**Walk-behind tracked ditching tiller, backfill version**

**Who and why**
- Vineyards and orchards bury fertiliser and pipe in trenches between rows. Closing them by hand is slow, and tractors do not fit under the branches.
- We build for specialist dealers, who demonstrate, repair and re-equip the machine. Wear parts must be catalogue sizes.

**The job**
- A low, seatless tracked machine that gathers loose soil from both sides and returns it to the trench.
- One person walks beside it, with all controls on that side.

**Targets**
- 300 machines a year
- Gathered strip: at least 1.1 m
- Overall: at most 1.7 m wide, 2.6 m long and 0.9 m high
- Mass: at most 950 kg
- Mean ground pressure: at most 35 kPa
- Clearance between the tracks: at least 100 mm
- Implement: at least 180 mm clear when raised, and down to 150 mm below track level
- Soil carried on the implement: 60 kg
- Pace along the trench: 0.8 km/h or slower, up to at least 1.5 km/h
- Travel between rows: at least 4 km/h
- Drive strength: 780 N m at the tool shaft, 400 N m at each track
- Parks unattended on a 15 degree slope

**Must work with**
- Dealer-fitted fertiliser hopper. Its 20 mm metering shaft needs 30 N m, turning in step with ground travel and stopping when the tool is disengaged.
- 12 V electrics with electric start

**Conditions and safety**
- Mud, stones, roots, old twine and dust
- The engine starts only with tool and travel disengaged.
- One push stops every drive.

**Service**
- Routine drive adjustments are made without taking the hood off.

## Design

**What the soil and the rows ask**

At the mass limit the machine weighs 950 × 9.81 = 9.3 kN, and 35 kPa then needs 0.27 m² of contact. A jammed tool loads its drive with 780 N m. Each track takes 400 N m, and the soil gives way there long before full engine torque arrives.

**Decisions**

1. **Long, narrow tracks.** Tracks 250 mm wide would need only 533 mm between end rollers, but so short a base pitches more over every ridge. Two tracks 180 mm wide with 825 mm between end rollers give 0.297 m², or 31 kPa at 950 kg. Four rollers a side spread the load. The 72 mm pitch and an eight-tooth sprocket move the machine 576 mm per turn.

2. **Two opposite-handed augers and a blade.** A plain blade pushes soil ahead but does not bring it inward. Flights of 304 mm diameter and 340 mm pitch, one and a half turns a side, carry it to the middle. The 1,274 mm blade stands on the machine's side of them and collects what they leave. The implement leads while the machine reverses, so the tracks do not run over loose soil before it is gathered. The augers run on after a stop, so a cover on the blade's top edge closes them above and at the ends. It stands at least 50 mm clear of the flights. With these 150 mm below track level, its rear lip is still 17 mm above that level, and on level ground only its ends cut into the soil. Soil heaped higher meets the lip and is pushed ahead. Six bolts free it before the augers come off.

3. **One diesel with belts and gears.** A hydraulic motor giving 780 N m at 140 bar needs 350 cm³ a turn. At 331 rpm that is 116 l/min, with a pump, tank and cooler to match under a low hood. Instead, a 26 kW engine gives 113 N m at 2,200 rpm. Banded V-belts run from its 140 mm pulley to two 240 mm clutch pulleys.

4. **The lift pivot lies on the tool's input pulley.** If the belt drove the next shaft, 102 mm back, its centre distance would change by 46 mm over the lift range. With the trunnions in line with the input shaft it does not change.

5. **A gear leg between the augers.** The reduction is 240/140 × 51/17 × 22/17 = 6.66, giving 331 rpm and 752 N m at rated power. At 780 N m the last 44 mm pitch radius carries 17.7 kN. A chain would carry the same pull and need a tensioner in the leg. Module 4 gears need none and keep the leg's body about 80 mm thick. Each idler sees that force twice, so each of its two bearings carries 17.7 kN. NJ 205 roller bearings have a static rating of 27 kN. Two 30209 taper bearings hold the tool shaft, with combi seals and turning dirt cups against grit and twine.

6. **A sloping travel gearbox.** Five shafts stand 102 mm apart. Laid level, the clutch pulley would end 77 mm ahead of the hood. At 40 degrees the input comes to 474 mm, nearly level with the crankshaft. Three speeds and reverse, doubled by a range change, give 139:1 to 15.4:1. The inner 27 mm hexagon of a half axle sees 5.3 × 400,000 / 27³ = 108 MPa, and tempered 42CrMo4 yields in shear at about 375.

7. **Steering by jaws, then a brake.** A lever draws one pinion out in 5 mm. After 2 mm more it presses a cone into a bronze cup and brakes that track. The grip has 264 mm of lever against a 19 mm arm, about 14:1. A fulcrum plate takes the thrust straight to the gearcase.

8. **One ram for the lift.** A 50 mm bore at 140 bar pushes with 27.5 kN. Its lever is shortest fully lowered, at 87 mm, and still gives 2.4 kN m. Soil, an estimated 150 kg of implement and 17 kg of auger cover, all taken at the tool's 576 mm radius, need 227 × 9.81 × 0.576 = 1.3 kN m.

9. **Metering from the right idler.** Equal chain sprockets turn the metering shaft with the ground. The tool clutch lever also draws its dog clutch, so feed and tool stop together.

10. **Starting and stopping.** The start relay closes only with both clutch levers latched out. The stop button cuts the fuel solenoid.

**Making 300 a year**

- Frame: S235 box tube, sawn, jig-drilled and welded. Plates are laser-cut, so changes need no press tools.
- Gearcases, leg, rollers and idlers: sand-cast iron with 1.2 degrees of draft and 3 mm of stock. Each travel case half has its bearing seats and dowel holes finished in one set-up.
- Gears: 16MnCr5, turned, hobbed and case-hardened. Most slide or sit on hexagon shafts and need no keys.
- Hood and guards: 2 mm DC01, cut and bent or rolled. Blade wings: 4 mm S355. Auger cover: 3 mm S355, bent, with its ends welded on.
- Bought: engine, clutches, tracks, belts, chain and its sprockets, bearings, seals, ram, pump, valve, parking brake and battery.
- Hoses and wires cross the tool belt in a tray. The ram's hoses have slack for its swing.

**Order of assembly**

1. Weld and paint the frame.
2. Stack the travel gearbox in its right half, close it, fit levers and clutch, and bolt it to the rails.
3. Fit idlers, rollers and tracks.
4. Close gearcase and leg, hang them in their sleeves, pin the ram, then fit blade, augers and their cover.
5. Fit engine, belts, tanks, battery and meter drive.
6. Fit wiring, guards, rear plate and hood, then the tool clutch lever. The hood later lifts off without disturbing the rear plate and its lever.

Two doors in the left cover open onto the belts. A jack screw slides the engine to tension the travel belt, then the jockey takes up the tool belt.

**Check against the brief**

- Volume, 300 a year: processes chosen for it; not costed.
- Gathered strip: met, 1,274 mm.
- Size: met. Width is 1,520 mm over the auger cover's ends, length about 2,360 mm with the implement raised, and height 808 mm over the gear knob.
- Mass: met by estimate, 840 kg with the auger cover; to be weighed.
- Ground pressure: met, 30 kPa with 60 kg of soil.
- Clearance: met, 115 mm under the travel gearcase.
- Implement height: met. The blade clears 203 mm when raised, and the flights reach 198 mm below track level.
- 60 kg of soil: met, with 1.8 times the lifting moment needed, auger cover included. The spare 1.1 kN m would lift another 195 kg at the tool.
- Pace: met, 0.65 and 1.95 km/h in reverse, and 4.9 km/h forward.
- Track torque: met at the half axle; the whole drive is to be tested.
- Tool torque: to be tested. At 780 N m the leg teeth see an estimated 1,470 MPa before load factors, which is a peak and not a duty: case-hardened 16MnCr5 endures about 1,500. Rated power alone brings 752 N m, so the teeth's life has to be worked out. The narrow leg leaves no room for wider gears; if that life falls short, the leg must grow. The engine's 128 N m peak could give 852 N m, and unless the belt slips first, the clutch holds up to 250 × 3 × 22/17 = 971 N m. It must be set to slip at 201 N m, which is 780 N m at the tool.
- Parking: to be tested. Fifteen degrees needs 840 × 9.81 × sin 15° × 0.092 / 9 = 22 N m on a brake rated at 60 N m, but its spring and linkage set the real force.
- Hopper drive: cut-out met with the tool clutch lever, but missed with the tool's gear selector in neutral, where the augers stand and the feed runs on. The selector must draw the dog clutch too. Turning in step with the ground is to be tested, because the track drives the smooth idler by friction alone: 30 N m needs 30 / 0.084 = 357 N at its rim, in mud. 30 N m is met at the coupling. A screw on a plain shaft would have to hold 3 kN at the surface, so an M8 bolt goes right through coupling and shaft. It takes 30 / 0.020 = 1.5 kN on each side, about 45 MPa over its 33 mm² core, where even a 4.6 bolt stands 138. The hopper's shaft enters 42 mm. A straight shaft would strike the lift's pivot sleeve 82 mm beyond the coupling, because their axes lie 53 mm apart and their radii add up to 60 mm. Whether the hopper can take its drive within that width is open, and a dealer's hopper has to be measured. The dealer drills it through the coupling's second cross hole, fits the M8 × 50 bolt and lock nut packed with the machine, and slots the hopper's mount 8 mm each way, to follow the meter base.
- Controls on one side, 12 V start, start lock and single stop: met by layout and circuit. Reach to the tool's gear selector, which stands behind the hood, is to be tested.
- Drive adjustment with the hood on: to be tested. Doors and lid are provided, but the jack screw, the engine's bolts and the jockey's bolt must all be reached.
- Mud, stones, roots, twine and dust: seals, dirt cups and guards are fitted; to be tested, also for stones caught under the auger cover and soil heaped against its lip.
- Catalogue wear parts: missed in part. Tracks, belts, bearings, seals, chain and chain sprockets are catalogue sizes. Flights, share, blade, rollers, idlers, track sprockets and the steering brakes' cones and cups are our own parts. The chain sprockets are 08B plate wheels with 25 teeth, bored out and welded to their hubs, so changing one takes a lathe and a welder. Question to the buyer: will our own spares do for the rest?

Three more weak spots remain, and all stay open. The augers have no brake, so they run down after a stop, and under their cover they stay open to the soil, below and behind. Between each end of the blade and the cover's end, a gap of 120 mm also stays open towards the walker, and the flights reach 41 mm into it. A sheet welded to the cover and its end must close each gap down to the soil. Both clutches stay engaged if the operator lets go, so a stop on letting go is missed. A hold-to-run lever at the steering grips must cut the fuel when released with either clutch in. It keeps one hand busy, so each clutch latch must open from its own lever's grip. To be worked out are a place where either hand can hold that lever while the other steers, shifts or lifts, and the pull from each clutch grip to its latch. How soon augers and tracks then stand has to be measured, and may call for a brake. The meter base follows the idler by only 8 mm each way, so a larger track take-up needs another chain length. The track's full take-up has to be worked out, and the slots in base and hopper mount lengthened to suit.

**No hand on the drive**

The model that follows has neither the hold-to-run lever, nor clutch latches that open from the grip, nor the sheets beside the blade. All three hold up the machine's release.

design.py (build123d, millimetres) builds the pieces and their assembly, and ends with product, the parts list, where each made piece names the folder of its shop programs. Its other words: bodies: what moves as one, the first standing still; joins: how the copies of a body hold; joints: a tree, each at 0 in the pose drawn; stops: copies that meet at the end of a range; loops: pins that close a linkage; couples: gears, screws, belts and cables; followers: pushed along until they touch; rolls: how it runs on the floor; springs: their two ends; cables: drawn only; order: each copy with the way it comes from, and how far; show: about six seconds of the product at work; along: threaded on before the wire is fixed; digs: goes into the ground; yearly: how many are made in a year; spec: the ratings, loads, sizes and flows of such a product; drives: what moves each axis; tools: tool points with their payload. Part 1 of 6:

FILE: design.py
"""Tracked orchard ditcher with backfill augers. x to the right, y forward from the hood's rear plate, z up."""
import math
from collections import namedtuple
from functools import cache

from build123d import *


RIGHT, LEFT, FORE, AFT, UP, DOWN = (1, 0, 0), (-1, 0, 0), (0, 1, 0), (0, -1, 0), (0, 0, 1), (0, 0, -1)
SIDES = (1, -1)  # right, left
STANDING = (Align.CENTER, Align.CENTER, Align.MIN)
Holes = namedtuple("Holes", "kind d depth way spots")  # kind: drill, flat, bore, ream, blind ream, tap, blind tap, fine tap
Form = namedtuple("Form", "outside inside")  # half sections of a round piece, as (radius, z)
Bar = namedtuple("Bar", "kind w h wall length holes", defaults=[()])  # a sawn length, along z from 0


def polar(length, angle, start=(0, 0)):
    return (start[0] + length * math.cos(math.radians(angle)), start[1] + length * math.sin(math.radians(angle)))


def heading(a, b):
    return math.degrees(math.atan2(b[1] - a[1], b[0] - a[0]))


def ring_of(radius, count, first=0, centre=(0, 0)):
    return [polar(radius, first + 360 * k / count, centre) for k in range(count)]


def level(spots, z):
    return [(x, y, z) for x, y in spots]


def stepped(outside, inside=0, start=0, lead=0.5):
    """A round piece from rows of (diameter, length), with a lead-in on every end, shoulder and mouth."""
    total = sum(length for _, length in outside)

    def contour(rows, out):
        size, z, points = [-1e3, *(out * d / 2 for d, _ in rows), -1e3], start, []
        groove = [0 < k <= len(rows) and size[k - 1] > size[k] < size[k + 1] for k in range(len(size))]
        for k, (d, length) in enumerate(rows, 1):
            a, b = (0 if groove[j] or not d else max(0, min(lead, size[k] - size[j])) for j in (k - 1, k + 1))
            for point in ((d / 2 - out * a, z), (d / 2, z + a), (d / 2, z + length - b), (d / 2 - out * b, z + length)):
                if not points or math.dist(point, points[-1]) > 1e-6:
                    points.append(point)
            z += length
        return points
    return Form(contour(outside, 1), contour(inside if isinstance(inside, list) else [(inside, total)], -1))


# ---- Shop standards
THREAD_PITCH = {5: 0.8, 6: 1, 8: 1.25, 10: 1.5, 12: 1.75, 14: 2, 16: 2}
FINE_PITCH = 1.5  # oil ports to ISO 9974, ring nuts, index plungers and switches
BOLT_HEAD = {6: (10, 4), 8: (13, 5.3), 10: (16, 6.4), 12: (18, 7.5), 14: (21, 8.8), 16: (24, 10)}  # ISO 4017
NUT_HEIGHT = {6: 5.2, 8: 6.8, 10: 8.4, 12: 10.8, 16: 14.8}  # ISO 4032
BEARING = {6204: (20, 47, 14), 6205: (25, 52, 15), 6206: (30, 62, 16), 6207: (35, 72, 17)}  # ISO 15
NEEDLES = {"reverse": (20, 26, 16), "steering": (25, 32, 20), "tool": (35, 42, 20)}  # ISO 3245 drawn cups, each drawn as one ring
RACE = {place: bore - 0.01 for place, (bore, _, _) in NEEDLES.items()}  # h6, hardened and ground
SEAT = 0.01  # k5 on a shaft, over the bearing's bore
METER_JOURNAL, JOURNAL, IDLER_JOURNAL, AXLE_JOURNAL, TOOL_JOURNAL = (bore + SEAT for bore in (20, 25, 30, 35, 45))
HUB_SEAT = 0.02  # N7 in a hub, under the bearing's outside; bearings that are tight on both rings are bought with C4 play
HUB_BORE = BEARING[6205][1] - HUB_SEAT
RELIEF = (40, 1.5)  # behind a 6205, so that the shoulder bears on its outer ring only
END_FLOAT = 0.4  # behind the right bearing of each shaft in the gearcases and the leg
HUB_SEAL, IDLER_SEAL = (32, 52, 7), (40, 62, 7)  # DIN 3760
SPIGOT = 68.08  # s6 in a gearcase's 68 H7 bore
DRILL_POINT = 0.182  # height of a 140 degree point, in diameters
DRAFT, STOCK = 1.2, 3  # sand castings
SHEET = 2
PIN = (4, 28)  # ISO 8752 spring pins through the hand levers
DOWEL = (8, 20)  # one round dowel and one diamond pin locate each joint of the gearcases
DIAMOND_SHANK, DIAMOND_HEAD, DIAMOND_LAND, DIAMOND_WAIST = 8.01, 7.98, 1.6, 5.6  # m6 and f7; the lands stand square to the line to the round dowel
HEX, HEX_PLAY = 27, 0.15  # the gears are driven by hardened hexagon shafts
SLIDE_PLAY = 0.25  # across the flats, where a gear slides on drawn bar
MODULE, LEG_MODULE, BACKLASH = 3, 4, 0.15
PRESSURE_ANGLE = {MODULE: 20, LEG_MODULE: 25}
# Cut edges of sheet that are neither tumbled nor chamfered on the mill are dressed to R0.5 with a flap disc before painting; edge breaks are not drawn
# Screws in tapped holes are set with threadlocker, and the gearcases' joints and plugs with anaerobic sealant; neither is drawn

# ---- Axes, as (y, z)
CRANK = (590, 480)
SPROCKET = (910, 212)
IDLER = (-52, 206)
ROLLER_R = 65
ROLLERS = [(35 + 275 * k, 97) for k in range(4)]
PIVOT = (-190, 488)
CENTRES = 102  # from shaft to shaft in both gearcases
CASE_SLOPE, LEG_SLOPE = 19, 33
BOX_SLOPE = 40
LEG_PITCH, LEG_LENGTH = 88, 376
TOOL = polar(-LEG_LENGTH, LEG_SLOPE, polar(-2 * CENTRES, CASE_SLOPE, PIVOT))
TRAVEL_INPUT = polar(4 * CENTRES, BOX_SLOPE, SPROCKET)
CHAIN_PITCH, CHAIN_TEETH, CHAIN_LINKS, CHAIN_SLOPE = 12.7, 25, 82, 120  # ISO 606 08B
CHAIN_SPAN = (CHAIN_LINKS - CHAIN_TEETH) * CHAIN_PITCH / 2
METER = polar(CHAIN_SPAN, CHAIN_SLOPE, IDLER)
LIFT_RANGE = [-18, 40]

# ---- Tracks
TRACK_X, TRACK_W, TRACK_PITCH, TRACK_LINKS, CARCASS, TREAD = 390, 180, 72, 36, 16, 16
WHEEL_R, SPROCKET_TEETH, SPROCKET_T = 84, 8, 20
CHANNEL_W, CHANNEL_T, CHANNEL_Y, CHANNEL_Z = 120, 6, (-15, 905), (60, 176)
TRACK_GUIDE_Y, TRACK_GUIDE_LENGTH, TRACK_GUIDE_Z, TRACK_GUIDE_X = (ROLLERS[2][0] + ROLLERS[3][0]) / 2, 120, (40, 138), 35  # keeps the track's lugs in line behind the sprocket
TRACK_GUIDE_BOLTS = [(s * 40, 120) for s in SIDES]
ROLLER_HALF, ROLLER_SEAT = 58, 35  # hubs, axles and bearings of the running gear
ROLLER_FORM = Form([(63, -58), (65, -56), (65, -36), (63, -34), (32, -29), (22, -21), (22, 21), (32, 29), (63, 34), (65, 36), (65, 56), (63, 58)],
                   stepped([(130, 116)], [(HUB_BORE, 23), RELIEF, (33, 67), RELIEF, (HUB_BORE, 23)], -ROLLER_HALF).inside)
ROLLER_AXLE_FORM = stepped([(JOURNAL, 24.9), (30, 2 * ROLLER_SEAT), (JOURNAL, 24.9)], start=-59.9)
ROLLER_TAP, END_TAP = (12, 24), (10, 22)  # thread and depth in shaft ends
ROLLER_SPACER_FORM = stepped([(HUB_SEAL[0], CHANNEL_W / 2 - ROLLER_SEAT - BEARING[6205][2])], 25.1)  # the seal runs on it
IDLER_HALF, IDLER_SEATS = 36, (8, 45)  # the 6206 and the 6205, from the inner face
IDLER_FORM = stepped([(80, 24), (2 * WHEEL_R, 24), (80, 24)], [(BEARING[6206][1] - HUB_SEAT, 24), (45, 21), (HUB_BORE, 27)], -IDLER_HALF, 1)
HUB_BOLTS = ring_of(33, 3, 90)
IDLER_HOLES = [Holes("blind tap", 6, 14, DOWN, level(HUB_BOLTS, IDLER_HALF))]
IDLER_AXLE_FORM = stepped([(31.9, 56), (IDLER_SEAL[0], 12), (IDLER_JOURNAL, 16), (29.5, 21), (JOURNAL, 14.5)], start=-60)
IDLER_SPACER_FORM = stepped([(32, 30)], 26)
SPROCKET_HUB_X, AXLE_END_HEX = 310, 30
SPROCKET_HUB_FORM = stepped([(46, 2), (50, 20), (56, 48), (50, 28)], AXLE_END_HEX, lead=1)

# ---- Frame
BEAM_X, BEAM_Y, RAIL_X, RAIL_Y, RAIL_Z = 325, 110, 150, -250, 266
CROSS_Y, BED_Y, FOOT_X = (275, 580), (385, 645), (-80, 95)
DECK = RAIL_Z + 30
REAR_POST_Y, FRONT_POST_Y, POST_X, OUTER_X, POST_TOP = 30, 785, 141, 263, 720
MOUNT_Y, TANK_FOOT_Y = (440, 490, 700, 750), (960, 1270)
SLIDE_SCREW_Y, SLIDE_Y, TENSION_Z, SLIDE_LUG_Y, BEAM_LUG_Y = 160, IDLER[0] - 30, 258, 24, 135
LUG_T = 20
PAD_Z, PAD_T = 380, 12
STAND_BOLTS = [(RAIL_X + 5, y) for y in (-52, 52)]
STAND_GUSSET_Y = PIVOT[0] + 32
BASE_BOLTS = [(220, y) for y in (-45, 45)]
COVER_ARM_X, COVER_BOLT_X, GUARD_ARM_X, GUARD_BOLT_X = -500, (-480, -345), -365, (-330, -210)
GUARD_ARM, GUARD_BOLT_Y, COVER_ARMS = (-5, 631), -85, [(65, 645.5), (820, 645.5)]
HOOD_BOLT_X, HOOD_BOLT_Y = 180, 770
PLATE_BOLTS = [(-218, 764), (0, 764), (218, 764), (-268, 668), (-70, 668), (88, 668), (253, 668)]  # (x, z)
HOOD_RAIL_AT, HOOD_RAIL_BOLT_X = (20, 765.5), (-200, -65, 65, 200)  # the hood lifts off this rail, and leaves the rear plate and its lever in place
HOOD_RAIL = Bar("rect", 20, 25, 0, 460, [Holes("tap", 8, 20, RIGHT, [(-10, z - HOOD_RAIL_AT[1], 230 + x) for x, z in PLATE_BOLTS[:3]]),
                                         Holes("tap", 8, 25, AFT, [(0, 12.5, 230 + x) for x in HOOD_RAIL_BOLT_X])])
HOOD_BOLTS = [*((s * HOOD_BOLT_X, HOOD_BOLT_Y) for s in SIDES), *((x, HOOD_RAIL_AT[0]) for x in HOOD_RAIL_BOLT_X)]
TRAY_ARM_Y = (310, 530)
SIDE_BEAM = Bar("box", 60, 60, 4.5, 680, [Holes("drill", 11, 8, RIGHT, [(-30, 0, SLIDE_SCREW_Y - BEAM_Y)])])
CROSS_MEMBER = Bar("box", 60, 60, 4.5, 2 * BEAM_X - 60)
BEAM_STUB = Bar("box", 60, 60, 4.5, 86)
MAIN_RAIL = Bar("box", 60, 60, 4.5, 1060, [Holes("drill", d, 12, (way, 0, 0), [(-30 * way, 0, y - RAIL_Y) for y in MOUNT_Y]) for d, way in ((13, -1), (22.5, 1))])
MOUNT_SLEEVE = Bar("tube", 22, 22, 4.5, MAIN_RAIL.w - MAIN_RAIL.wall)  # passes through the inner wall, so that the nut does not squeeze the rail
PEDESTAL = Bar("box", 60, 60, 4.5, PAD_Z - DECK)
IDLER_SLIDE = Bar("box", 50, 50, 5, 340, [Holes("drill", 32, 50, RIGHT, [(-25, 0, IDLER[0] - SLIDE_Y)])])
FRONT_OUTRIGGER = Bar("box", 40, 40, 3, OUTER_X + RAIL_X + 50)
REAR_OUTRIGGER = Bar("box", 40, 40, 3, OUTER_X - RAIL_X + 50)
LONG_POST = Bar("box", 40, 40, 3, POST_TOP - DECK)
POST = Bar("box", 40, 40, 3, POST_TOP - DECK - 40, [Holes("drill", 10, 6, FORE, [(PLATE_BOLTS[-1][0] - OUTER_X, -20, PLATE_BOLTS[-1][1] - DECK - 40)])])
OUTER_RAIL = Bar("box", 40, 40, 3, 1255, [Holes("drill", 9, 40, FORE, [(0, -20, y - REAR_POST_Y - 20) for y in TANK_FOOT_Y])])
TRAY_ARM = Bar("box", 30, 30, 2.5, 230)
COVER_ARM = Bar("rect", 30, 15, 0, 379, [Holes("tap", 8, 15, AFT, [(0, 7.5, x - COVER_ARM_X) for x in COVER_BOLT_X])])
GUARD_BAR = Bar("rect", 30, 10, 0, 244)
GUARD_TAB = Bar("rect", 30, 10, 0, GUARD_ARM[0] - GUARD_BOLT_Y, [Holes("tap", 8, 10, AFT, [(0, 5, GUARD_BAR.w / 2)])])
HOOD_TAB = Bar("rect", 30, 8, 0, 50, [Holes("tap", 8, 8, AFT, [(0, 4, 15)])])
RAM_BASE, RAM_CLOSED, RAM_STROKE = (205, 206), 355, 150
RAM_PIN_FORM = stepped([(32, 5), (24.9, 70.5)], start=-5, lead=1)
RAM_FORK = 35.5  # half the width over the lugs

# ---- Travel gearbox: X along its row of shafts from the sprocket axis, z across the machine
STEER, RANGE, COUNTER, INPUT = (k * CENTRES for k in (1, 2, 3, 4))
BOX_ROOM, BOX_R, BOX_WALL, BOX_HUB, BOX_FACE, EAR_H = 114, 87, 10, 138, 143, 22
BAY, THROW, FORK_T, NECK, SLIDER_FACE = 76, 15, 8, 40, 13.5
STEER_THROW, STEER_GROOVE, STEER_FORK_T, STEER_NECK = 7, 62.75, 12, 48
SHIFT_ARM, STEER_ARM = 55, 19
RAIL_OFFSET = 73
FORK_REACH = math.hypot(CENTRES / 2, RAIL_OFFSET)
# groove: at mid-stroke; set: how far it is shifted; arm: how far its lever stands before it; splay: the handle's angle to the arm's square
Shifter = namedtuple("Shifter", "name rail shaft groove set arm splay")
SHIFTERS = [Shifter("right steering", (STEER - CENTRES / 2, RAIL_OFFSET), STEER, STEER_GROOVE + STEER_THROW / 2, -STEER_THROW / 2, -STEER_ARM, 27),
            Shifter("left steering", (STEER + CENTRES / 2, RAIL_OFFSET), STEER, -STEER_GROOVE - STEER_THROW / 2, STEER_THROW / 2, -STEER_ARM, 6),
            Shifter("range", (COUNTER - CENTRES / 2, RAIL_OFFSET), COUNTER, BAY, -THROW, -SHIFT_ARM, -15),
            Shifter("first and reverse", (INPUT - CENTRES / 2, RAIL_OFFSET), INPUT, -BAY, -THROW, -SHIFT_ARM, -25),
            Shifter("second and third", (INPUT - CENTRES / 2, -RAIL_OFFSET), INPUT, 0, 0, SHIFT_ARM, 0)]
RAILS = [s.rail for s in SHIFTERS]
REVERSE = (INPUT - 24, -45)
BOX_BOLTS = [(x, s * 108) for x in (60, RANGE, 348) for s in SIDES] + [(-108, 0)] + [polar(108, s * 35, (INPUT, 0)) for s in SIDES]
BOX_DOWELS = [(132, 108), (276, -108)]
AXLE_BOLTS, AXLE_PAD = [(s * 48, t * 42) for s in SIDES for t in SIDES], ((-61, 61), (-55, 55), 13)
BRAKE_BOLTS = ring_of(31, 3)
PUMP_BOLTS = ring_of(41, 2)
BRACKET_X, BRACKET_Y, BRACKET_Z, BRACKET_T = -245, (830, 1310), (262, 636), 4
BRACKET_BOLTS = [(RANGE, 60), (COUNTER, 60), (255, -60)]
PLUGS = [(COUNTER + 10, -56), (-10, -70), (COUNTER, 60)]  # oil level, drain, filler and breather; every wheel of the countershaft dips
SHAFT_PLUGS = [(RANGE, 0), (COUNTER, 0)]  # through these an anvil backs the shafts while their left bearings are pressed on, and a drift knocks them out
RAIL_D, RAIL_BOSS, DETENT_Z, RAIL_PIN_X = 13.95, 180, 136, -215
RAIL_FORM = stepped([(RAIL_D, 348.5), (11.5, 5), (RAIL_D, 10), (11.5, 5), (RAIL_D, 10), (11.5, 5), (RAIL_D, 3.5)], start=-230, lead=1)
RAIL_HOLES = [Holes("ream", 6, 14, AFT, [(0, 7, RAIL_PIN_X)])]
STEER_RAIL_D, STEER_RAIL_PIN, SPRING_SEAT = 15.95, 8, (22, 1)
STEERING_RAIL_FORM = stepped([(STEER_RAIL_D, 392)], start=-232, lead=1)
STEERING_RAIL_HOLES = [Holes("ream", STEER_RAIL_PIN, 16, AFT, [(0, 8, RAIL_PIN_X)])]
VENT_FLOOR, VENT_Z = 6.5, (105, 160)  # a flat under the rail's end lets oil in and out of its blind bore
# Interlock: a loose pin lies between the two speed rails. One can leave neutral only by pushing it into the other's vee, so two speeds never engage at once.
INTERLOCK, INTERLOCK_X, VEE_R = (RAILS[3][0], 0), -180, 5
RAIL_FORM.outside[2:2] = [(r, INTERLOCK_X + z) for r, z in ((RAIL_D / 2, -4.5), (VEE_R, -2.5), (VEE_R, 2.5), (RAIL_D / 2, 4.5))]
INTERLOCK_PIN_FORM = stepped([(8, 2 * RAIL_OFFSET - VEE_R - 7.3)], start=VEE_R - RAIL_OFFSET, lead=2)
GUIDE_BOLTS = [(INTERLOCK[0], s * 30) for s in SIDES]
INTERLOCK_GUIDE = Bar("rect", 16, 80, 0, 77, [*(Holes("drill", 8.2, 42, (0, -s, 0), [(0, s * 40, INTERLOCK_X - BRACKET_X)]) for s in SIDES),
                                              Holes("blind tap", 8, 18, UP, [(0, y, 0) for _, y in GUIDE_BOLTS])])
HEX_OVER = 32  # clears the corners of the hexagon
NOSE_FORM = stepped([(SPIGOT, 29), (88, 6.5), (75.9, 48.5), (70, 91), (64, 45)], [(NEEDLES["tool"][1] - HUB_SEAT, 22), (36, 172), (52, 15), (55, 2.15), (52, 8.85)], lead=1)
NOSE_BEARING, CLUTCH_Z, CLUTCH_HUB = 194, 226, 60  # from the case's inner wall
Key = namedtuple("Key", "w h length floor z")  # DIN 6885 A; floor: from the shaft's axis; z: its middle
CLUTCH_KEY, DRUM_KEY = Key(8, 7, 45, 8, CLUTCH_HUB / 2), Key(6, 6, 22, 6.5, -164)
INPUT_END = [(23.98, CLUTCH_HUB + 0.5), (JOURNAL, CLUTCH_Z - NOSE_BEARING - 1)]
CLUTCH_SPACER_FORM = stepped([(HUB_SEAL[0], CLUTCH_Z - NOSE_BEARING - BEARING[6205][2])], 25.1)  # the end bolt clamps hub, spacer and bearing against the shaft's shoulder
TRAVEL_INPUT_FORM = stepped([*INPUT_END, (HEX_OVER, NOSE_BEARING + 2 * BOX_ROOM), (JOURNAL, 24)], start=0.5, lead=1)
PUMP_TANG, PUMP_SLOT = 5.96, (6.2, 8)  # the tang floats in its slot, so that the pump takes no side load
CIRCLIP_GROOVE = 28.6  # DIN 471 30, cut into the corners of the hexagon
LAYSHAFT_FORM = stepped([(JOURNAL, 14), (HEX_OVER, 2 * BAY), (CIRCLIP_GROOVE, 1.6), (HEX_OVER, BAY - 1.6), (JOURNAL, 14)], start=-BOX_ROOM - 14, lead=1)
DRUM_JOURNAL, DRUM_SEAL, DRUM_BOLTS, DRUM_CAM = 19.98, (20, 35, 7), ring_of(56, 2, 35), polar(28, 180 - BOX_SLOPE)  # the parking brake, on the range shaft's left end
RANGE_SHAFT_FORM = stepped([(DRUM_JOURNAL, 50), (JOURNAL, 14), (HEX_OVER, 2 * BOX_ROOM), (JOURNAL, 14)], start=-BOX_ROOM - 64, lead=1)
PINION_JOURNAL, WHEEL_SEAT, CONE_SEAT, STUD_SEAT = 29.94, 31.04, 40.04, 16.04  # a running fit and three press fits
STEERING_SHAFT_FORM = stepped([(RACE["steering"], 21), (PINION_JOURNAL, 80.3), (WHEEL_SEAT, 20), (PINION_JOURNAL, 80.3), (RACE["steering"], 21)], start=-111.3, lead=1)
HALF_AXLE_X, AXLE_TUBE_X = 32.5, 70
HALF_AXLE_FORM = stepped([(31, 37.5), (AXLE_JOURNAL, 17), (42, 206), (AXLE_JOURNAL, 17), (34.4, 97.5)], lead=1)
HALF_AXLE_FLATS = [(HEX, 0, 37.5), (AXLE_END_HEX, 277.5, 375)]
AXLE_TUBE_FORM = stepped([(83.95, 73), (85, 177)], [(72 - HUB_SEAT, 17), (63, 206), (72 - HUB_SEAT, 27)], lead=1)
RANGE_SPACER_FORM = stepped([(40, BAY)], HEX_OVER)
# A steering lever draws its pinion's jaws out of the centre wheel in 5 mm, and 2 mm later presses the pinion's cone into a bronze cup, which brakes that track.
JAWS, JAW_GAP, JAW_DEPTH, JAW_ROOT, JAW_HUB = 3, 80, 5, 10.5, 43  # gaps of 80 degrees for jaws of 40, so that they drop in on the move
PINION_GAP, WHEEL_GAP = 180 / JAWS, -19.8  # the middle of the first gap; the jaws lie on the flanks that drive in reverse
CONE_R, CONE_SLOPE, CONE_Z, CUP_R, CUP_Z, CUP_HEX = 41, math.tan(math.radians(10)), (53.5, 70, 80.5), 47, (78.5, 90.5, 95), 36
BRAKE_CONE_FORM = stepped([(64, 3), (STEER_NECK, STEER_FORK_T + 0.5), (2 * CONE_R, CONE_Z[2] - CONE_Z[1] + 1)], [(round(CONE_SEAT), 23.5), (56, 3.5)], CONE_Z[0])
BRAKE_CONE_FORM.outside[-2:] = [(CONE_R - CONE_SLOPE * (z - CONE_Z[1]), z) for z in CONE_Z[1:]]
BRAKE_CUP_FORM = Form(stepped([(2 * CUP_R, CUP_Z[2] - CUP_Z[0])], start=CUP_Z[0]).outside,
                      [*((CONE_R - CONE_SLOPE * (z - CONE_Z[1] - STEER_THROW), z) for z in CUP_Z[:2]), *((CUP_HEX / 2, z) for z in CUP_Z[1:])])
BRAKE_FACE, CUP_GROOVE = 86.5, 37.5  # DIN 471 40, cut into the corners of the hexagon
BRAKE_CAP_FORM = stepped([(41.95, 2.1), (CUP_GROOVE, 1.85), (41.95, BOX_FACE - BRAKE_FACE - 3.95), (80, 10)], [(NEEDLES["steering"][1] - HUB_SEAT, 25), (0, BOX_FACE - BRAKE_FACE - 15)])
BRAKE_CAP_FLATS = [(CUP_HEX, 0, CUP_Z[2] - BRAKE_FACE)]
BRAKE_CAP_HOLES = [Holes("drill", 9, 10, DOWN, level(BRAKE_BOLTS, BOX_FACE - BRAKE_FACE + 10))]
REVERSE_STUD_FORM = stepped([(STUD_SEAT, 22), (RACE["reverse"], 18.7), (27, 4)], start=-22)


def bearing_seats(spots, wall, side):
    """Blind pockets for 6205 bearings, from a case's inner wall at z = wall."""
    _, outside, width = BEARING[6205]
    return [Holes("bore", outside, width + END_FLOAT * (side > 0), (0, 0, side), level(spots, wall)), Holes("flat", *RELIEF, (0, 0, side), level(spots, wall + side * width))]


def box_holes(side):
    """The machining of one half of the travel gearcase."""
    out, back, face = (0, 0, side), (0, 0, -side), side * BOX_FACE
    wall, (shaft, bolts) = BOX_FACE - BOX_ROOM, (INPUT, PUMP_BOLTS) if side > 0 else (RANGE, DRUM_BOLTS)
    holes = [*bearing_seats([(RANGE, 0), (COUNTER, 0)] + [(INPUT, 0)] * (side > 0), side * BOX_ROOM, side),
             Holes("bore", 84, wall, out, [(0, 0, side * BOX_ROOM)]), Holes("bore", 42, wall, out, [(STEER, 0, side * BOX_ROOM)]),
             Holes("blind ream", 8, 11, out, level(BOX_DOWELS, 0)),
             Holes("blind tap", 10, 20, back, level(AXLE_BOLTS + (BRACKET_BOLTS + FULCRUM_BOLTS) * (side < 0), face)),
             Holes("blind tap", 8, 18, back, level([(STEER + x, y) for x, y in BRAKE_BOLTS] + [(shaft + x, y) for x, y in bolts], face)),
             Holes("flat", SPRING_SEAT[0], SPRING_SEAT[1] + 1, out, level([RAILS[side < 0]], side * (BOX_ROOM - 1)))]
    if side < 0:
        return holes + [Holes("bore", 68, wall, out, [(INPUT, 0, -BOX_ROOM)]), Holes("tap", 10, EAR_H, out, level(BOX_BOLTS, 0)),
                        Holes("flat", 33, 1, out, level([REVERSE], -BOX_ROOM)), Holes("ream", round(STUD_SEAT), wall, back, level([REVERSE], face)),
                        Holes("ream", 16, wall, back, level(RAILS[:2], face)), Holes("ream", 14, wall, back, level(RAILS[2:], face)), Holes("bore", 24, 7, back, level(RAILS, face)),
                        Holes("bore", DRUM_SEAL[1], wall + 1, out, [(RANGE, 0, -BOX_ROOM)])]
    return holes + [Holes("drill", 11, EAR_H, out, level(BOX_BOLTS, 0)), Holes("flat", 21, 2, back, level(BOX_BOLTS, EAR_H)),
                    Holes("blind ream", 16, 57, out, level(RAILS[:2], BOX_ROOM)), Holes("blind ream", 14, 57, out, level(RAILS[2:], BOX_ROOM)),
                    Holes("bore", 36, wall + 1, out, [(INPUT, 0, BOX_ROOM)]), Holes("fine tap", 16, wall, back, level(PLUGS + SHAFT_PLUGS, face)),
                    *(Holes("tap", 12, 15, (0, -s, 0), [(x, y + 18 * s, DETENT_Z) for x, y in RAILS[2:] if y * s > 0]) for s in SIDES)]


# ---- Gears
Gear = namedtuple("Gear", "module teeth faces form hexagon play")  # faces: from and to, of the teeth


def gear(teeth, rows, bore=HEX, start=0, module=MODULE, play=HEX_PLAY):
    """A gear from rows of (diameter, length), where None stands for the teeth's tip diameter."""
    ends = [start + sum(length for _, length in rows[:k + j]) for k, (d, _) in enumerate(rows) if d is None for j in (0, 1)]
    return Gear(module, teeth, (ends[0], ends[-1]), stepped([(d or module * (teeth + 2), length) for d, length in rows], bore, start), bore == HEX, play)


GROOVE = (NECK, FORK_T + 0.5)
CHANGE_WHEEL = {teeth: gear(teeth, [(40, 3.5), (None, 14), (40, 20.5)]) for teeth in (34, 43, 51)}
DRIVE_WHEEL = gear(51, [(None, 20), (40, 18)])
SLIDER_END = -SLIDER_FACE - GROOVE[1] / 2  # in neutral the sliding teeth stand 2.75 clear of the wheels on both sides
LOW_SLIDER = gear(17, [(None, SLIDER_FACE), GROOVE, (None, SLIDER_FACE)], start=SLIDER_END, play=SLIDE_PLAY)
SLIDER = {teeth: gear(teeth, [(None, SLIDER_FACE), GROOVE, (38, 16)], start=SLIDER_END, play=SLIDE_PLAY) for teeth in (17, 25)}
SLIDER_RING = gear(34, [(None, SLIDER_FACE)], 38.1, GROOVE[1] / 2)  # welded to its slider while soft; the two are hardened as one
CENTRE_PINION = gear(17, [(40, 28), (None, 20), (40, 28)], start=-BAY / 2)
CENTRE_WHEEL = gear(51, [(JAW_HUB, 6.5), (None, 18), (JAW_HUB, 6.5)], round(WHEEL_SEAT), -JAW_ROOT - JAW_DEPTH)
CENTRE_WHEEL_HOLES = [Holes("drill", 7, 18, UP, level(ring_of(48, 4, 45), CENTRE_WHEEL.faces[0]))]  # pass oil, and hold it on the mill
STEERING_PINION = gear(17, [(JAW_HUB, 12), (None, 31), (CONE_SEAT, 23.5)], round(PINION_JOURNAL), JAW_ROOT)
REVERSE_IDLER = gear(17, [(32, 4.8), (None, SLIDER_FACE)], NEEDLES["reverse"][1] - HUB_SEAT)
TOOL_PINION = gear(17, [(None, 22), GROOVE, (None, 5)], start=-26.25)
LAYSHAFT_HEX = 32
TOOL_WHEEL = gear(51, [(None, 20), (52, 16), (43, 2)], LAYSHAFT_HEX)._replace(hexagon=True)
LEG_PINION = gear(17, [(50, 2), (None, 34), (50, 53), (43, 2)], LAYSHAFT_HEX, -19, LEG_MODULE)._replace(hexagon=True)
TRANSFER_GEAR = gear(34, [(JOURNAL, 14), (34, 42), (None, 30), (34, 57), (JOURNAL, 14)], 0, -71, LEG_MODULE)
LEG_IDLER = gear(22, [(JOURNAL, 14), (33, 2), (None, 30), (33, 2), (JOURNAL, 14)], 0, -31, LEG_MODULE)
TOOL_HEX = 46
OUTPUT_GEAR = gear(22, [(60, 7.5), (None, 30), (60, 7.5)], TOOL_HEX, -22.5, LEG_MODULE)._replace(hexagon=True)

# ---- Upper gearcase: X forward along it from the lift pivot, Y up, z across the machine
CASE_FLOOR, CASE_SPLIT, CASE_HALF, CASE_WALL, CASE_FACE, CASE_FRONT = -57, 72, 85, 8, 86, 56
CASE_END, FLANGE_HALF, FLANGE_SIDE, COVER_T, TOP_PAD = -245, 120, {1: 85, -1: 77}, 12, 100
CASE_SHAFTS = [(-CENTRES, 0), (-2 * CENTRES, 0)]
CASE_RAIL, TOOL_GROOVE, TOOL_THROW = (-CENTRES / 2, RAIL_OFFSET), -13.75, 22
COVER_BOLTS = [(x, s * 99) for x in (-215, -140, -65, 10) for s in SIDES] + [(70, s * 40) for s in SIDES]
CASE_DOWELS = [(-178, 99), (-28, -99)]
LEG_BOLTS = [(104, -52), (104, 0), (104, 52), (-104, -52), (-104, 52)]  # (Y, z)
FLANGE_DOWELS = [(s * LEG_BOLTS[0][0], -26) for s in SIDES]  # they keep the centres of the gears that mesh across the flange
SELECTOR_BOLTS = [(x, z) for x in (-199, -23) for z in (-26, 44)]
SELECTOR, SELECTOR_ARM, SELECTOR_DETENT, BREATHER = (-171, 12), 120, 46, (-92, 8)  # (X, z)
TOP_PAD_SPAN, TOP_WINDOW, END_WINDOW = ((-214, -8), (-42, 58)), ((-190, -32), (-12, 36)), ((-68, 68), (-19, 37))
CASE_PLUG, CASE_PLUG_Z = (-153, -58), -94  # oil level
TOP_SEAT, TRUNNION_SEAT = ((-224, 2), (-52, 58)), 104
RAM_EYE, RAM_SLOT = (-75, -126), (31, -97)  # slot: width, floor
CASE_ROOM, TOOL_RACE = CASE_SPLIT - CASE_FLOOR, 23  # a needle bearing in the nose carries the input shaft beside its pinion
TOOL_INPUT_FORM = stepped([*INPUT_END, (33, NOSE_BEARING - TOOL_RACE), (RACE["tool"], TOOL_RACE), (31, CASE_ROOM), (JOURNAL, 14)], start=0.5, lead=1)
TOOL_INPUT_FLATS = [(HEX, CLUTCH_Z + CLUTCH_HUB, CLUTCH_Z + CLUTCH_HUB + CASE_ROOM)]
TOOL_LAYSHAFT_FORM = stepped([(JOURNAL, 14), (38, CASE_ROOM), (JOURNAL, 14)], start=CASE_FLOOR - 14, lead=1)
TRUNNION_FLANGE, TRUNNION_SCREWS = (132, 6.5), ring_of(58, 6)
TRUNNION_FORM = stepped([(67.98, CASE_FACE - CASE_SPLIT), TRUNNION_FLANGE, (75.9, 48.5)], [(52, 15 + END_FLOAT), RELIEF, (0, 6.5 - END_FLOAT), (62, 46)], lead=1)
TRUNNION_HOLES = [Holes("drill", 9, TRUNNION_FLANGE[1], UP, level(TRUNNION_SCREWS, CASE_FACE - CASE_SPLIT))]
COVER_BOSS, COVER_SEAT = TRUNNION_FLANGE[0] + 3, TRUNNION_FLANGE[0] + 7
SELECTOR_RAIL_FORM = stepped([(RAIL_D, 173)], start=-90, lead=1)
SELECTOR_RAIL_HOLES = [Holes("ream", 6, 14, AFT, [(0, 7, SELECTOR[1] - TOOL_THROW / 2)])]
SELECTOR_BOSS_FORM = stepped([(22, 16.7), (44, 10)], [(12.2, 19.7), (22, 7)], -16.7)
SLEEVE_X = 93
SLEEVE_FORM = stepped([(100, 46)], 76.1, lead=1)
NIPPLE_Z, NIPPLE_ANGLE = 34, 120
SLEEVE_HOLES = [Holes("tap", 6, 13, LEFT, [(50, 0, NIPPLE_Z)])]
ANCHOR = (0, -66)  # the bolt that holds a clutch's release cam, from its shaft
NOSE_BORE = Holes("bore", 68, CASE_FACE + CASE_FLOOR, DOWN, [(0, 0, CASE_FLOOR)])
CASE_HOLES = [*bearing_seats(CASE_SHAFTS, CASE_FLOOR, -1), NOSE_BORE,
              Holes("blind ream", 14, 32, DOWN, level([CASE_RAIL], CASE_FLOOR)), Holes("blind ream", 8, 11, DOWN, level(CASE_DOWELS, CASE_SPLIT)),
              Holes("blind tap", 8, 17, DOWN, level(COVER_BOLTS, CASE_SPLIT)),
              Holes("flat", 40, CASE_SPLIT - RAM_FORK, DOWN, level([RAM_EYE], CASE_SPLIT)), Holes("ream", 25, 2 * RAM_FORK, DOWN, level([RAM_EYE], RAM_FORK)),
              Holes("flat", 40, 2, UP, level([RAM_EYE], -RAM_FORK - 2)), Holes("flat", 36, STOCK, UP, level([CASE_PLUG], CASE_PLUG_Z - STOCK)),
              Holes("fine tap", 16, CASE_FLOOR - CASE_PLUG_Z, UP, level([CASE_PLUG], CASE_PLUG_Z)),
              Holes("tap", 8, 19, AFT, [(x, TOP_PAD, z) for x, z in SELECTOR_BOLTS]), Holes("tap", 12, 19, RIGHT, [(CASE_END, y, z) for y, z in LEG_BOLTS]),
              Holes("blind ream", 8, 11, RIGHT, [(CASE_END, y, z) for y, z in FLANGE_DOWELS])]
COVER_HOLES = [*bearing_seats(CASE_SHAFTS, 0, 1), Holes("bore", 68, CASE_FACE - CASE_SPLIT, UP, [(0, 0, 0)]),
               Holes("blind ream", 14, 32, UP, level([CASE_RAIL], 0)), Holes("ream", 8, COVER_T, UP, level(CASE_DOWELS, 0)),
               Holes("drill", 9, COVER_T, UP, level(COVER_BOLTS, 0)), Holes("flat", 18, 1.5, DOWN, level(COVER_BOLTS, COVER_T)),
               Holes("tap", 8, CASE_FACE - CASE_SPLIT, UP, level(TRUNNION_SCREWS, 0))]

# ---- Drive leg: the gearcase's directions, from the middle of the flange
LEG_SPLIT, LEG_HALF, LEG_R, LEG_ROOM, LEG_RIB, LEG_FLANGE = 13, 40, 64, 17, 27, 14


def leg(along, above=0):
    """A place on the leg, measured from the tool shaft."""
    bend = LEG_SLOPE - CASE_SLOPE
    return polar(above, bend + 90, polar(along - LEG_LENGTH, bend, (-2 * CENTRES - CASE_END, 0)))


LEG_IDLERS = [leg(k * LEG_PITCH) for k in (3, 2, 1)]
LEG_SCREWS = [leg((k + 0.5) * LEG_PITCH, s * 50) for k in range(3) for s in SIDES]
LEG_DOWELS = [leg(1.5 * LEG_PITCH + 17, -55), leg(2.5 * LEG_PITCH - 17, 55)]
LEG_LUGS = [leg(136, 80), leg(250, 80)]
CAP_BOLTS = ring_of(52, 4, 45)
LEG_DRAIN = Holes("fine tap", 12, 16, (*polar(1, 90 - CASE_SLOPE), 0), [(*polar(-LEG_R, 90 - CASE_SLOPE, leg(0)), -3)])  # at its lowest point
# The two 30209 bearings stand back to back, with their load centres 78 apart; a ring nut at each side sets them to 0.05 of end play
CUP_X, TAPER_W, RING_NUT, TOOL_SEAL, CAP_NOSE = 21, 20.75, (45, 65, 12), (42, 62, 14), (80, 29)
SEAL_CAP_FORM = stepped([(84.9, 2.25), (122, 8), (CAP_NOSE[0], CAP_NOSE[1] - 8)], [(80, 3.25), (68, 14), TOOL_SEAL[1:]], -2.25)
SEAL_CAP_HOLES = [Holes("drill", 9, 8, DOWN, level(CAP_BOLTS, 8))]
AUGER_HEX, AUGER_BOLT_X, AUGER_HUB_X = 36, 125, 71
TOOL_SHAFT_END = [(41.4, 93), (TOOL_SEAL[0], 16.5), (RING_NUT[0], 12.5), (42.6, 3), (TOOL_JOURNAL, 22)]  # hexagon, seal, thread, its relief, bearing
TOOL_SHAFT_FORM = stepped([*TOOL_SHAFT_END, (54, 2 * LEG_ROOM), *TOOL_SHAFT_END[::-1]], start=-164, lead=1.5)
TOOL_SHAFT_FLATS = [(AUGER_HEX, -164, -AUGER_HUB_X), (TOOL_HEX, -LEG_ROOM - 1, LEG_ROOM + 1), (AUGER_HEX, AUGER_HUB_X, 164)]
TOOL_SHAFT_HOLES = [Holes("drill", 10.5, AUGER_HEX, AFT, [(0, AUGER_HEX / 2, s * AUGER_BOLT_X) for s in SIDES])]


def leg_holes(side):
    """The machining of one half of the leg."""
    out, back, thick = (0, 0, side), (0, 0, -side), LEG_HALF - side * LEG_SPLIT
    holes = [Holes("bore", 76, LEG_HALF - LEG_ROOM, out, level([leg(0)], side * LEG_ROOM)), Holes("bore", 85, LEG_HALF - CUP_X, back, level([leg(0)], side * LEG_HALF)),
             *bearing_seats(LEG_IDLERS, side * LEG_ROOM, side),
             Holes("drill", 14, thick, out, level(LEG_LUGS, LEG_SPLIT)), Holes("blind ream", 8, 11, out, level(LEG_DOWELS, LEG_SPLIT)),
             Holes("blind tap", 8, 16, back, level([(leg(0)[0] + x, leg(0)[1] + y) for x, y in CAP_BOLTS], side * LEG_HALF)),
             Holes("drill", 13.5, LEG_FLANGE + 1, LEFT, [(0, y, z) for y, z in LEG_BOLTS if side * (z - LEG_SPLIT) > 0])]
    if side < 0:
        return holes + [Holes("blind tap", 10, 25, out, level(LEG_SCREWS, LEG_SPLIT)), Holes("blind ream", 8, 11, LEFT, [(0, y, z) for y, z in FLANGE_DOWELS]), LEG_DRAIN]
    return holes + [Holes("drill", 11, thick, out, level(LEG_SCREWS, LEG_SPLIT)), Holes("flat", 18, 13, back, level(LEG_SCREWS, LEG_HALF))]


# ---- Augers and blade
AUGER_HALF, AUGER_TUBE_X, FLIGHT_X = 750, 155, 168
FLIGHT_R, FLIGHT_PITCH, FLIGHT_T, FLIGHT_TURN = (38.2, 152), 340, 4, 270
FLIGHT_START = {1: 108, -1: 168}
FLIGHT_STEP = FLIGHT_TURN + 0.25  # from one pressed section to the next, with the root gap of their butt weld
AUGER_TUBE = Bar("tube", 76, 76, 4, AUGER_HALF - AUGER_TUBE_X)
AUGER_HUB_FORM = stepped([(56, 76), (67.7, 25)], AUGER_HEX, lead=1)
DIRT_SKIRT = 14  # it turns round the seal cap's nose, and keeps grit and twine from the seal
DIRT_CUP_FORM = stepped([(CAP_NOSE[0] + 6, DIRT_SKIRT + 4)], [(CAP_NOSE[0] + 1.5, DIRT_SKIRT), (56.2, 4)], -DIRT_SKIRT)
AUGER_HUB_HOLES = [Holes("drill", 10.5, 56, AFT, [(0, 28, AUGER_BOLT_X - AUGER_HUB_X)])]
WING_X, WING_T, WING_BOLT_X, WING_BOLT_DROP = (163, 637), 4, (186, 345, 504), 59
WING_LINE = [(-635, 501), (-535, 270), (-535, 170), (-590, 60)]
WING_SLOPE = heading(*WING_LINE[:2])
WING_BOLT = polar(WING_BOLT_DROP, WING_SLOPE, WING_LINE[0])
CROSSBAR = Bar("box", 40, 40, 5, 1080, [Holes("drill", d, 10, (0, way, 0), [(0, -20 * way, 540 + s * x) for s in SIDES for x in WING_BOLT_X]) for d, way in ((11, 1), (16.5, -1))])
CRUSH_SLEEVE = Bar("tube", 16, 16, 2.5, CROSSBAR.h - CROSSBAR.wall)  # passes through the far wall, so that the nut does not squeeze the tube
CROSSBAR_AT = polar((CROSSBAR.h + WING_T) / 2, WING_SLOPE + 90, WING_BOLT)
STRUT_T, STRUT_R = 10, 19
# Two ribs hang from the crossbar behind each wing, and a stay across their feet backs its scraping edge
RIB_X, RIB_T, STAY_X, STAY_BOLT_X, STAY_DROP = (265, 470), 10, 180, (220, 400, 580), 65
EDGE_SLOPE = heading(*WING_LINE[2:])
STAY_BOLT = polar(STAY_DROP, EDGE_SLOPE, WING_LINE[2])
WING_STAY = Bar("rect", 40, 12, 0, 440, [Holes("tap", 10, 12, AFT, [(0, 6, x - STAY_X) for x in STAY_BOLT_X])])
STAY_AT = polar((WING_STAY.h + WING_T) / 2, EDGE_SLOPE + 90, STAY_BOLT)
# A folded sheet on the blade's top edge covers the augers; it comes off before they are drawn out sideways
AUGER_COVER_X, AUGER_COVER_T, AUGER_COVER_BOLT_X = 757, 3, (230, 410, 590)
AUGER_COVER_BOLT = polar(16, WING_SLOPE, WING_LINE[0])
AUGER_COVER_LINE = [*(polar((WING_T + AUGER_COVER_T) / 2, WING_SLOPE - 90, polar(drop, WING_SLOPE, WING_LINE[0])) for drop in (2, 40)), (-868, 385), (-868, 330)]

# ---- Belts and clutches; ISO 4183 B grooves
ENGINE_PULLEY_D, CLUTCH_D, GROOVE_PITCH, FIRST_GROOVE, FLYWHEEL_X = 140, 240, 19, 14, -280
PULLEY_BOLTS = ring_of(31, 3)
CAM_Z, RELEASE_Z, RELEASE_ARM = 175, 187, 160  # from the case's inner wall
TOOL_RELEASE, MAIN_RELEASE = 19.3, 100
# The jack screw pushes the engine back in its slots to tension the travel belt; the jockey then takes up the slack run of the tool belt
ENGINE_SLIDE, CRANKCASE_FRONT, JACK = 18, 150, (-60, FRONT_POST_Y + LUG_T / 2, DECK + 62)
JOCKEY, JOCKEY_R, JOCKEY_W, JOCKEY_SLOT, JOCKEY_STAND_T = (105, 436), 50, 60, (-54, 60), 12
JOCKEY_X = CASE_FLOOR - CLUTCH_Z - FIRST_GROOVE - GROOVE_PITCH + JOCKEY_W / 2
JOCKEY_REACH = -JOCKEY_X - RAIL_X - 30 - JOCKEY_STAND_T
JOCKEY_FORM = stepped([(2 * JOCKEY_R, JOCKEY_W)], [(HUB_BORE, 15), (45, 30), (HUB_BORE, 15)], lead=1)
JOCKEY_AXLE_FORM = stepped([(32, JOCKEY_REACH), (JOURNAL, JOCKEY_W - 0.5)], start=-JOCKEY_REACH)
JOCKEY_TAP = (16, 28)


def grooves(pitch_d, first, count):
    rim = pitch_d / 2 + 4.2
    return [(r, first + k * GROOVE_PITCH + z) for k in range(count) for r, z in ((rim, -8.5), (rim - 15, -3.3), (rim - 15, 3.3), (rim, 8.5))]


ENGINE_PULLEY_FORM = Form([(73.2, 0), (74.2, 1), *grooves(ENGINE_PULLEY_D, 17, 6), (74.2, 124), (73.2, 125)], stepped([(148.4, 125)], [(36, 20), (92, 105)], lead=1).inside)
ENGINE_PULLEY_HOLES = [Holes("drill", 13.5, 20, UP, level(PULLEY_BOLTS, 0))]

# ---- Levers
LEVER_D, LEVER_BEND, ARM_T, ARM_BORE = 12, 24, 10, 12.1
STEER_LEVER_D, STEER_BEND, STEER_ARM_BORE, STEER_PIN, GRIP = 16, 32, 16.1, (5, 32), 76
STEERING_LINE = [(0, 256), (0, 700), (302, 700)]  # 14 : 1 from the grip's middle; 135 N draws the jaws while a track slips
# A steering lever turns in the bracket's top flange and in a lug just over its arm, which passes the rail's thrust to the gearcase
FULCRUM_BOLTS = [(x, 78) for x in (25, STEER)]
FULCRUM_CORNERS = [(FULCRUM_BOLTS[0], 15), (RAILS[0], 17), (RAILS[1], 17), *(((x, 107), 15) for x in (160, 40))]
FULCRUM_T, FULCRUM_R, FULCRUM_GAP, LEVER_PLAY = 8, 14, 1.5, 0.3
STEER_FOOT_HOLE = 20  # the bottom flange only carries a steering lever's weight
CONTROL_LINE, RANGE_LINE, GEAR_LINE = ([(0, 256), (0, 680), (reach, 680), (reach, top)] for reach, top in ((200, 742), (135, 742), (135, 792)))
LEVER_PINS = (BRACKET_Z[0] + BRACKET_T + 2.1, BRACKET_Z[1] - BRACKET_T - 2.1)
LEVER_PIN_TURNS = (75, 75, 90, 90, 90)  # from the handle, so that the pins are driven along the bracket
SELECTOR_TURN, SELECTOR_RISE, SELECTOR_REACH, SELECTOR_STEM, SELECTOR_PIN = 237, 10, 232, 74, 39.2
# The main lever's first notch holds the travel clutch out; its second also holds the parking brake on. An index plunger is its pawl
MAIN_LEVER, MAIN_LEVER_SLOPE, MAIN_LEVER_PIN, MAIN_LEVER_LENGTH, LINK_BOW = (870, 430), 112, 195, 385, (90, -17)
CLUTCH_OUT, PARKED, RATCHET_R, NOTCH_R, PAWL_Y, LATCH_LUG = 9, 15, 187.5, 180.5, 18, (18, 8)  # lug: half width, thickness
MAIN_X = -BOX_ROOM - RELEASE_Z - 8  # outer face of the main clutch's release arm
MAIN_LEVER_X, MAIN_TAIL = MAIN_X - 16.3, (52, 12)  # the lever's outer face; length and half width of the tail that presses its switch
INDEX_D, INDEX_PIN, INDEX_THREAD, INDEX_TRAVEL, INDEX_HEAD, INDEX_KNOB = 16, 8, 26, 8, (19, 8), (31, 29)
SWITCH_D, SWITCH_SEAT, SWITCH_PLATE_T, TOOL_SWITCH = 12, 10, 6, (CASE_FLOOR - RELEASE_Z - 4, -48, 583)  # seat: from what has pressed the button 3 of its 4 mm
SWITCH_BRACKET_HOLES = [Holes("fine tap", SWITCH_D, SWITCH_PLATE_T, DOWN, [TOOL_SWITCH])]
BRAKE_ARM, BRAKE_ARM_SLOPE, BRAKE_ROD_X, BRAKE_ROD, SWIVEL_R = 55, 44, MAIN_LEVER_X + 21, 260, 9
BRAKE_EAR, BRAKE_ARM_X = polar(80, 55), BRAKE_ROD_X + SWIVEL_R + 0.1
SWIVEL_FORM = stepped([(2 * SWIVEL_R, 2 * SWIVEL_R), (11.95, 18)], start=-SWIVEL_R)
SWIVEL_PIN_Z = SWIVEL_R + ARM_T + 2.3
SWIVEL_HOLES = [Holes("drill", 8.5, 2 * SWIVEL_R, RIGHT, [(-SWIVEL_R, 0, 0)]), Holes("drill", PIN[0], 12, RIGHT, [(-6, 0, SWIVEL_PIN_Z)])]
LINK_SHOULDER, LINK_WASHER = 10.25, (10.5, 18, 1.6)  # an ISO 7379 screw and an ISO 7092 washer leave an 8 mm plate 0.65 of end play
MAIN_LINK = (polar(MAIN_LEVER_PIN, MAIN_LEVER_SLOPE, MAIN_LEVER), polar(RELEASE_ARM, MAIN_RELEASE, TRAVEL_INPUT))
TOOL_LEVER, TOOL_LEVER_ARMS, TOOL_LEVER_DROOP, BALL_HEIGHT = (-100, 668), (61, 75), 4, 13  # (x, z)
TOOL_LEVER_THROW, STOP_PEG = 20, Bar("round", 14, 14, 0, 70)
STOP_PEG_AT = polar(12.05 + STOP_PEG.w / 2, 180 - TOOL_LEVER_THROW, polar(62, -90 - TOOL_LEVER_THROW, TOOL_LEVER))
LEVER_STANDOFF, LEVER_JOURNAL, LEVER_EYE = 52, 8.3, 16.2  # a clutch lever turns on a bush that an M10 bolt clamps tight
MAIN_STANDOFF = BRACKET_X - BRACKET_T - MAIN_LEVER_X - 8.1
LEVER_BUSH_FORM, MAIN_BUSH_FORM = (stepped([(22, standoff), (15.95, LEVER_JOURNAL)], 10.5) for standoff in (LEVER_STANDOFF, MAIN_STANDOFF))
TOOL_LATCH = (40, 222)  # radius and angle of the plunger that drops into the latch block and holds the tool clutch out

LATCH_HOLE = polar(TOOL_LATCH[0], TOOL_LATCH[1] - TOOL_LEVER_THROW, TOOL_LEVER)
LATCH_BLOCK_AT = (-132.5, INDEX_THREAD - LEVER_STANDOFF + 7.4, GUARD_ARM[1] + GUARD_BAR.h / 2)
LATCH_BLOCK = Bar("rect", 25, 30, 0, 25, [Holes("drill", INDEX_PIN + 0.5, 30, FORE, [(LATCH_HOLE[0] - LATCH_BLOCK_AT[0], -15, LATCH_HOLE[1] - LATCH_BLOCK_AT[2])])])
PIVOT_BLOCK = Bar("rect", 20, 30, 0, 36, [Holes("tap", 10, 20, RIGHT, [(-10, 0, TOOL_LEVER[0] + POST_X - 20)])])
BRACKET_SPACER = Bar("tube", 22, 22, 5.5, -BRACKET_X - BOX_FACE)
LONG_ANCHOR_SPACER = Bar("tube", 22, 22, 5.5, 113)
SHORT_ANCHOR_SPACER = Bar("tube", 22, 22, 5.5, 40)
HANDLE = Bar("round", 16, 16, 0, 225)

# ---- Fertiliser meter drive
METER_TUBE_X, CHAIN_X, BASE_Z, BASE_T = 286, 510, PAD_Z + PAD_T, 8
METER_TUBE_FORM = stepped([(62, 126)], [(47 - HUB_SEAT, 14), (40, 98), (47 - HUB_SEAT, 14)], lead=1)
METER_HEX, DOG_X, DOG_THROW, DOG_JAW = 17, 436, 6, (20, 20.5, 5)  # jaw: tongue, slot, depth
METER_SHAFT_FORM = stepped([(METER_JOURNAL, 36), (25, 98), (METER_JOURNAL, 16), (19.5, 64), (15.95, 38.3)], start=-22)
METER_SHAFT_FLATS = [(METER_HEX, 128, 192)]
METER_TAP = (8, 18)
COUPLING_X, COUPLING_BOLTS, COUPLING_SEAT = METER_TUBE_X - 64.5, (20, 53.5), 19  # bolts: through the hopper's shaft, which the dealer drills, and through the meter's; the hopper's bolt and nut are packed loose, and neither drawn nor counted
COUPLING_FORM = stepped([(42, 64)], 20.1, lead=1)
COUPLING_HOLES = [Holes("drill", 8.5, 42, AFT, [(0, 21, z) for z in COUPLING_BOLTS]),
                  *(Holes("flat", 16, 21 - COUPLING_SEAT, way, [(0, y, z) for z in COUPLING_BOLTS]) for y, way in ((21, AFT), (-21, FORE)))]
METER_SHAFT_HOLES = [Holes("drill", 8.5, 21, AFT, [(0, 10.5, COUPLING_X + COUPLING_BOLTS[1] - METER_TUBE_X)])]
DOG_FORM = stepped([(34, 5), (54, 6), (34, 36)], METER_HEX)
CHAIN_WHEEL_T = 7.2  # a bought 08B plate wheel
METER_HUB_FORM = stepped([(40, 28.3), (34, 9.6)], 16.05)
DRIVE_HUB_FORM = stepped([(51.9, 2), (80, 8), (40, 72.4), (34, 11.6)], [(40, 6), (0, 88)], -2)
METER_LEVER, METER_LEVER_Z, METER_BALL_X, SADDLE_X = (452, -290), 572, 470, (325, 367)
METER_POST_FORM = stepped([(22, METER_LEVER_Z - BASE_Z - BASE_T - 0.1)])
METER_PIN = Bar("round", 10, 10, 0, 46)
CHAIN_GUARD_R, CHAIN_GUARD_X, STRAP_BOLT_X, STRAP_BOLT_Y = 76, (487, 540), (392, 420), -282

# ---- Hood, covers, tanks and battery
HOOD_HALF, HOOD_TOP, HOOD_EDGE, HOOD_LENGTH, HOOD_R = 287, 780, 647, 1365, 56
HOOD_OPENING, LID, LID_OPENING = ((-38, 122), (443, 706)), ((-204, 208), (825, 1348)), ((-196, 192), (840, 1336))
HINGE_X, HINGE_Y, HINGE_RISE, HINGE_RIVETS = -210, (938, 1305), 6, [(x, y) for x in (-16, 26) for y in (-12, 12)]
RIVET_HOLE, LID_OPEN = 4.2, 172.5  # open, the lid lies on the gear lever's knob
LID_PULL_AT = (172, 1225, HOOD_TOP + SHEET)
EXHAUST, LIP_X, REAR_SLOT = (55, 718), (-84, 283), ((-135, -84), (683, 693))
BOW_Y, BOW_T = (2, 805), 8
SIDE_COVER_X, SIDE_COVER_Z = -506, (345, 655)
DOOR_Y, DOOR_OPENING, DOOR_LAP = (360, 1020), ((-300, 300), (368, 568)), (26, 16)  # jockey, engine pulley and travel clutch are reached through them
DOOR_BOLTS = [(y + s * DOOR_LAP[0] / 2, z) for s, y in zip((-1, 1), DOOR_OPENING[0]) for z in (400, 545)]
DOOR_NUTS = [(middle + y, z) for middle in DOOR_Y for y, z in DOOR_BOLTS]
CLINCH_HOLE = 8.7
HOSE_TRAY_X, HOSE_TRAY_Y, HOSE_TRAY_Z = (-362, -292), (178, 354), 608  # carries hoses and wires over the tool belt
GUARD, GUARD_R, GUARD_X = (-170, 478), 160, (-378, -175)
SHELF_X, SHELF_Y, SHELF_Z, SHELF_BOLT_X = 490, (255, 635), 686, (308, 458)
SHELF_BAR = Bar("rect", 8, 30, 0, SHELF_Y[1] - SHELF_Y[0])  # spreads the load of the arms over the hood's side
SHELF_ARM_X, SHELF_ARM_Z = HOOD_HALF + SHELF_BAR.w, SHELF_Z - SHEET - SHELF_BAR.h / 2
SHELF_ARM = Bar("box", 30, 30, 2.5, 190, [Holes("drill", 6.6, 30, AFT, [(0, 15, x - SHELF_ARM_X) for x in SHELF_BOLT_X])])
SHELF_ARM_Y = (SHELF_Y[0] + SHELF_ARM.w / 2, SHELF_Y[1] - SHELF_ARM.w / 2)
SHELF_BOLTS, SHELF_VENT = [(x, y) for y in SHELF_ARM_Y for x in SHELF_BOLT_X], (320, 470)
TANK_X, TANK_Y, TANK_Z, FILLER, FILLER_TILT = (250, 378), (880, 1360), (386, 645), (338, 950), 35
FILLER_NECK = Bar("tube", 40, 40, 2, 112)
HOOD_SIDE_Y, HOOD_SIDE_Z = (1180, 1340), 702
HOOD_STAY = Bar("rect", 8, 30, 0, 72, [Holes("tap", 8, 8, LEFT, [(4, 0, HOOD_SIDE_Z - TANK_Z[1])])])  # stands on the fuel tank
TANK_FOOT = Bar("rect", 30, 10, 0, 120, [Holes("tap", 8, 10, AFT, [(0, 5, 18)])])
HOSE_STUB = Bar("tube", 12, 12, 1.5, 35)
FUEL_OUTLET = (275, 410)  # (x, z)
FUEL_PUMP, FUEL_PUMP_BOLTS = (FUEL_OUTLET[0], 720, DECK + 88), (-30, 30)  # the tank lies lower than the engine's filter
PUMP_PAD = Bar("rect", 30, 8, 0, 80, [Holes("tap", 6, 8, AFT, [(0, 4, 40 + x) for x in FUEL_PUMP_BOLTS])])
OIL_TANK, OIL_TANK_X, OIL_FILLER, OIL_PORTS = (874, 655), -47, 135, [(-45, 250), (-90, 215)]  # suction and return: angle, place along
OIL_TANK_TUBE = Bar("tube", 114, 114, 3, 270, [Holes("drill", 25, 8, AFT, [(0, 57, OIL_FILLER)]), *(Holes("drill", HOSE_STUB.w + 0.2, 6, (*polar(-1, a), 0), [(*polar(57, a), z)]) for a, z in OIL_PORTS)])
OIL_SOCKET_FORM = stepped([(24.8, 6), (32, 12)], start=-6)
OIL_SOCKET_HOLES = [Holes("fine tap", 16, 18, DOWN, [(0, 0, 12)])]
BATTERY, BATTERY_SIZE, HOOK_X = (392, 420, 409), (175, 315, 190), 107  # EN 50342 L4
TRAY_T, TRAY_PLAY = 3, 3
POLES, POLE_D, POLE_H = [(-60, -130), (-60, 130)], 18, 18  # plus, minus, and drawn without their taper
HOOK_LENGTH, HOOK_TOE, HOOK_Z, HOOK_D, HOOK_BEND = 192, 18, 18, 6, 7
VALVE_SLOPE = 33
VALVE, VALVE_BOLTS = (-470, 205, 610), [(y, -15) for y in (-30, 30)]
THROTTLE, KEY_SWITCH, STOP_BUTTON, FUSE = (-400, 395), (-455, 490), (-455, 570), (-455, 430)
RELAY = (640, 632)  # (y, z)


# ---- Placing
def across(x, at=(0, 0), turn=0, side=1):
    """z across the machine, to the right or left; x forward, turned up by turn."""
    return Pos(x, *at) * Rot(turn, 0, 0) * Location(Plane((0, 0, 0), x_dir=FORE, z_dir=(side, 0, 0)))


def lengthwise(x, y, z, turn=0):
    """z forward, x to the right."""
    return Pos(x, y, z) * Rot(-90, 0, 0) * Rot(0, 0, turn)


def upright(y):
    """A plate drawn in (x, z), with its front face at y."""
    return Pos(0, y, 0) * Rot(90, 0, 0)


def on(frame, at, z, turn=0, side=1):
    return frame * Pos(*at, z) * Rot(0, 0, turn) * Rot(0 if side > 0 else 180, 0, 0)
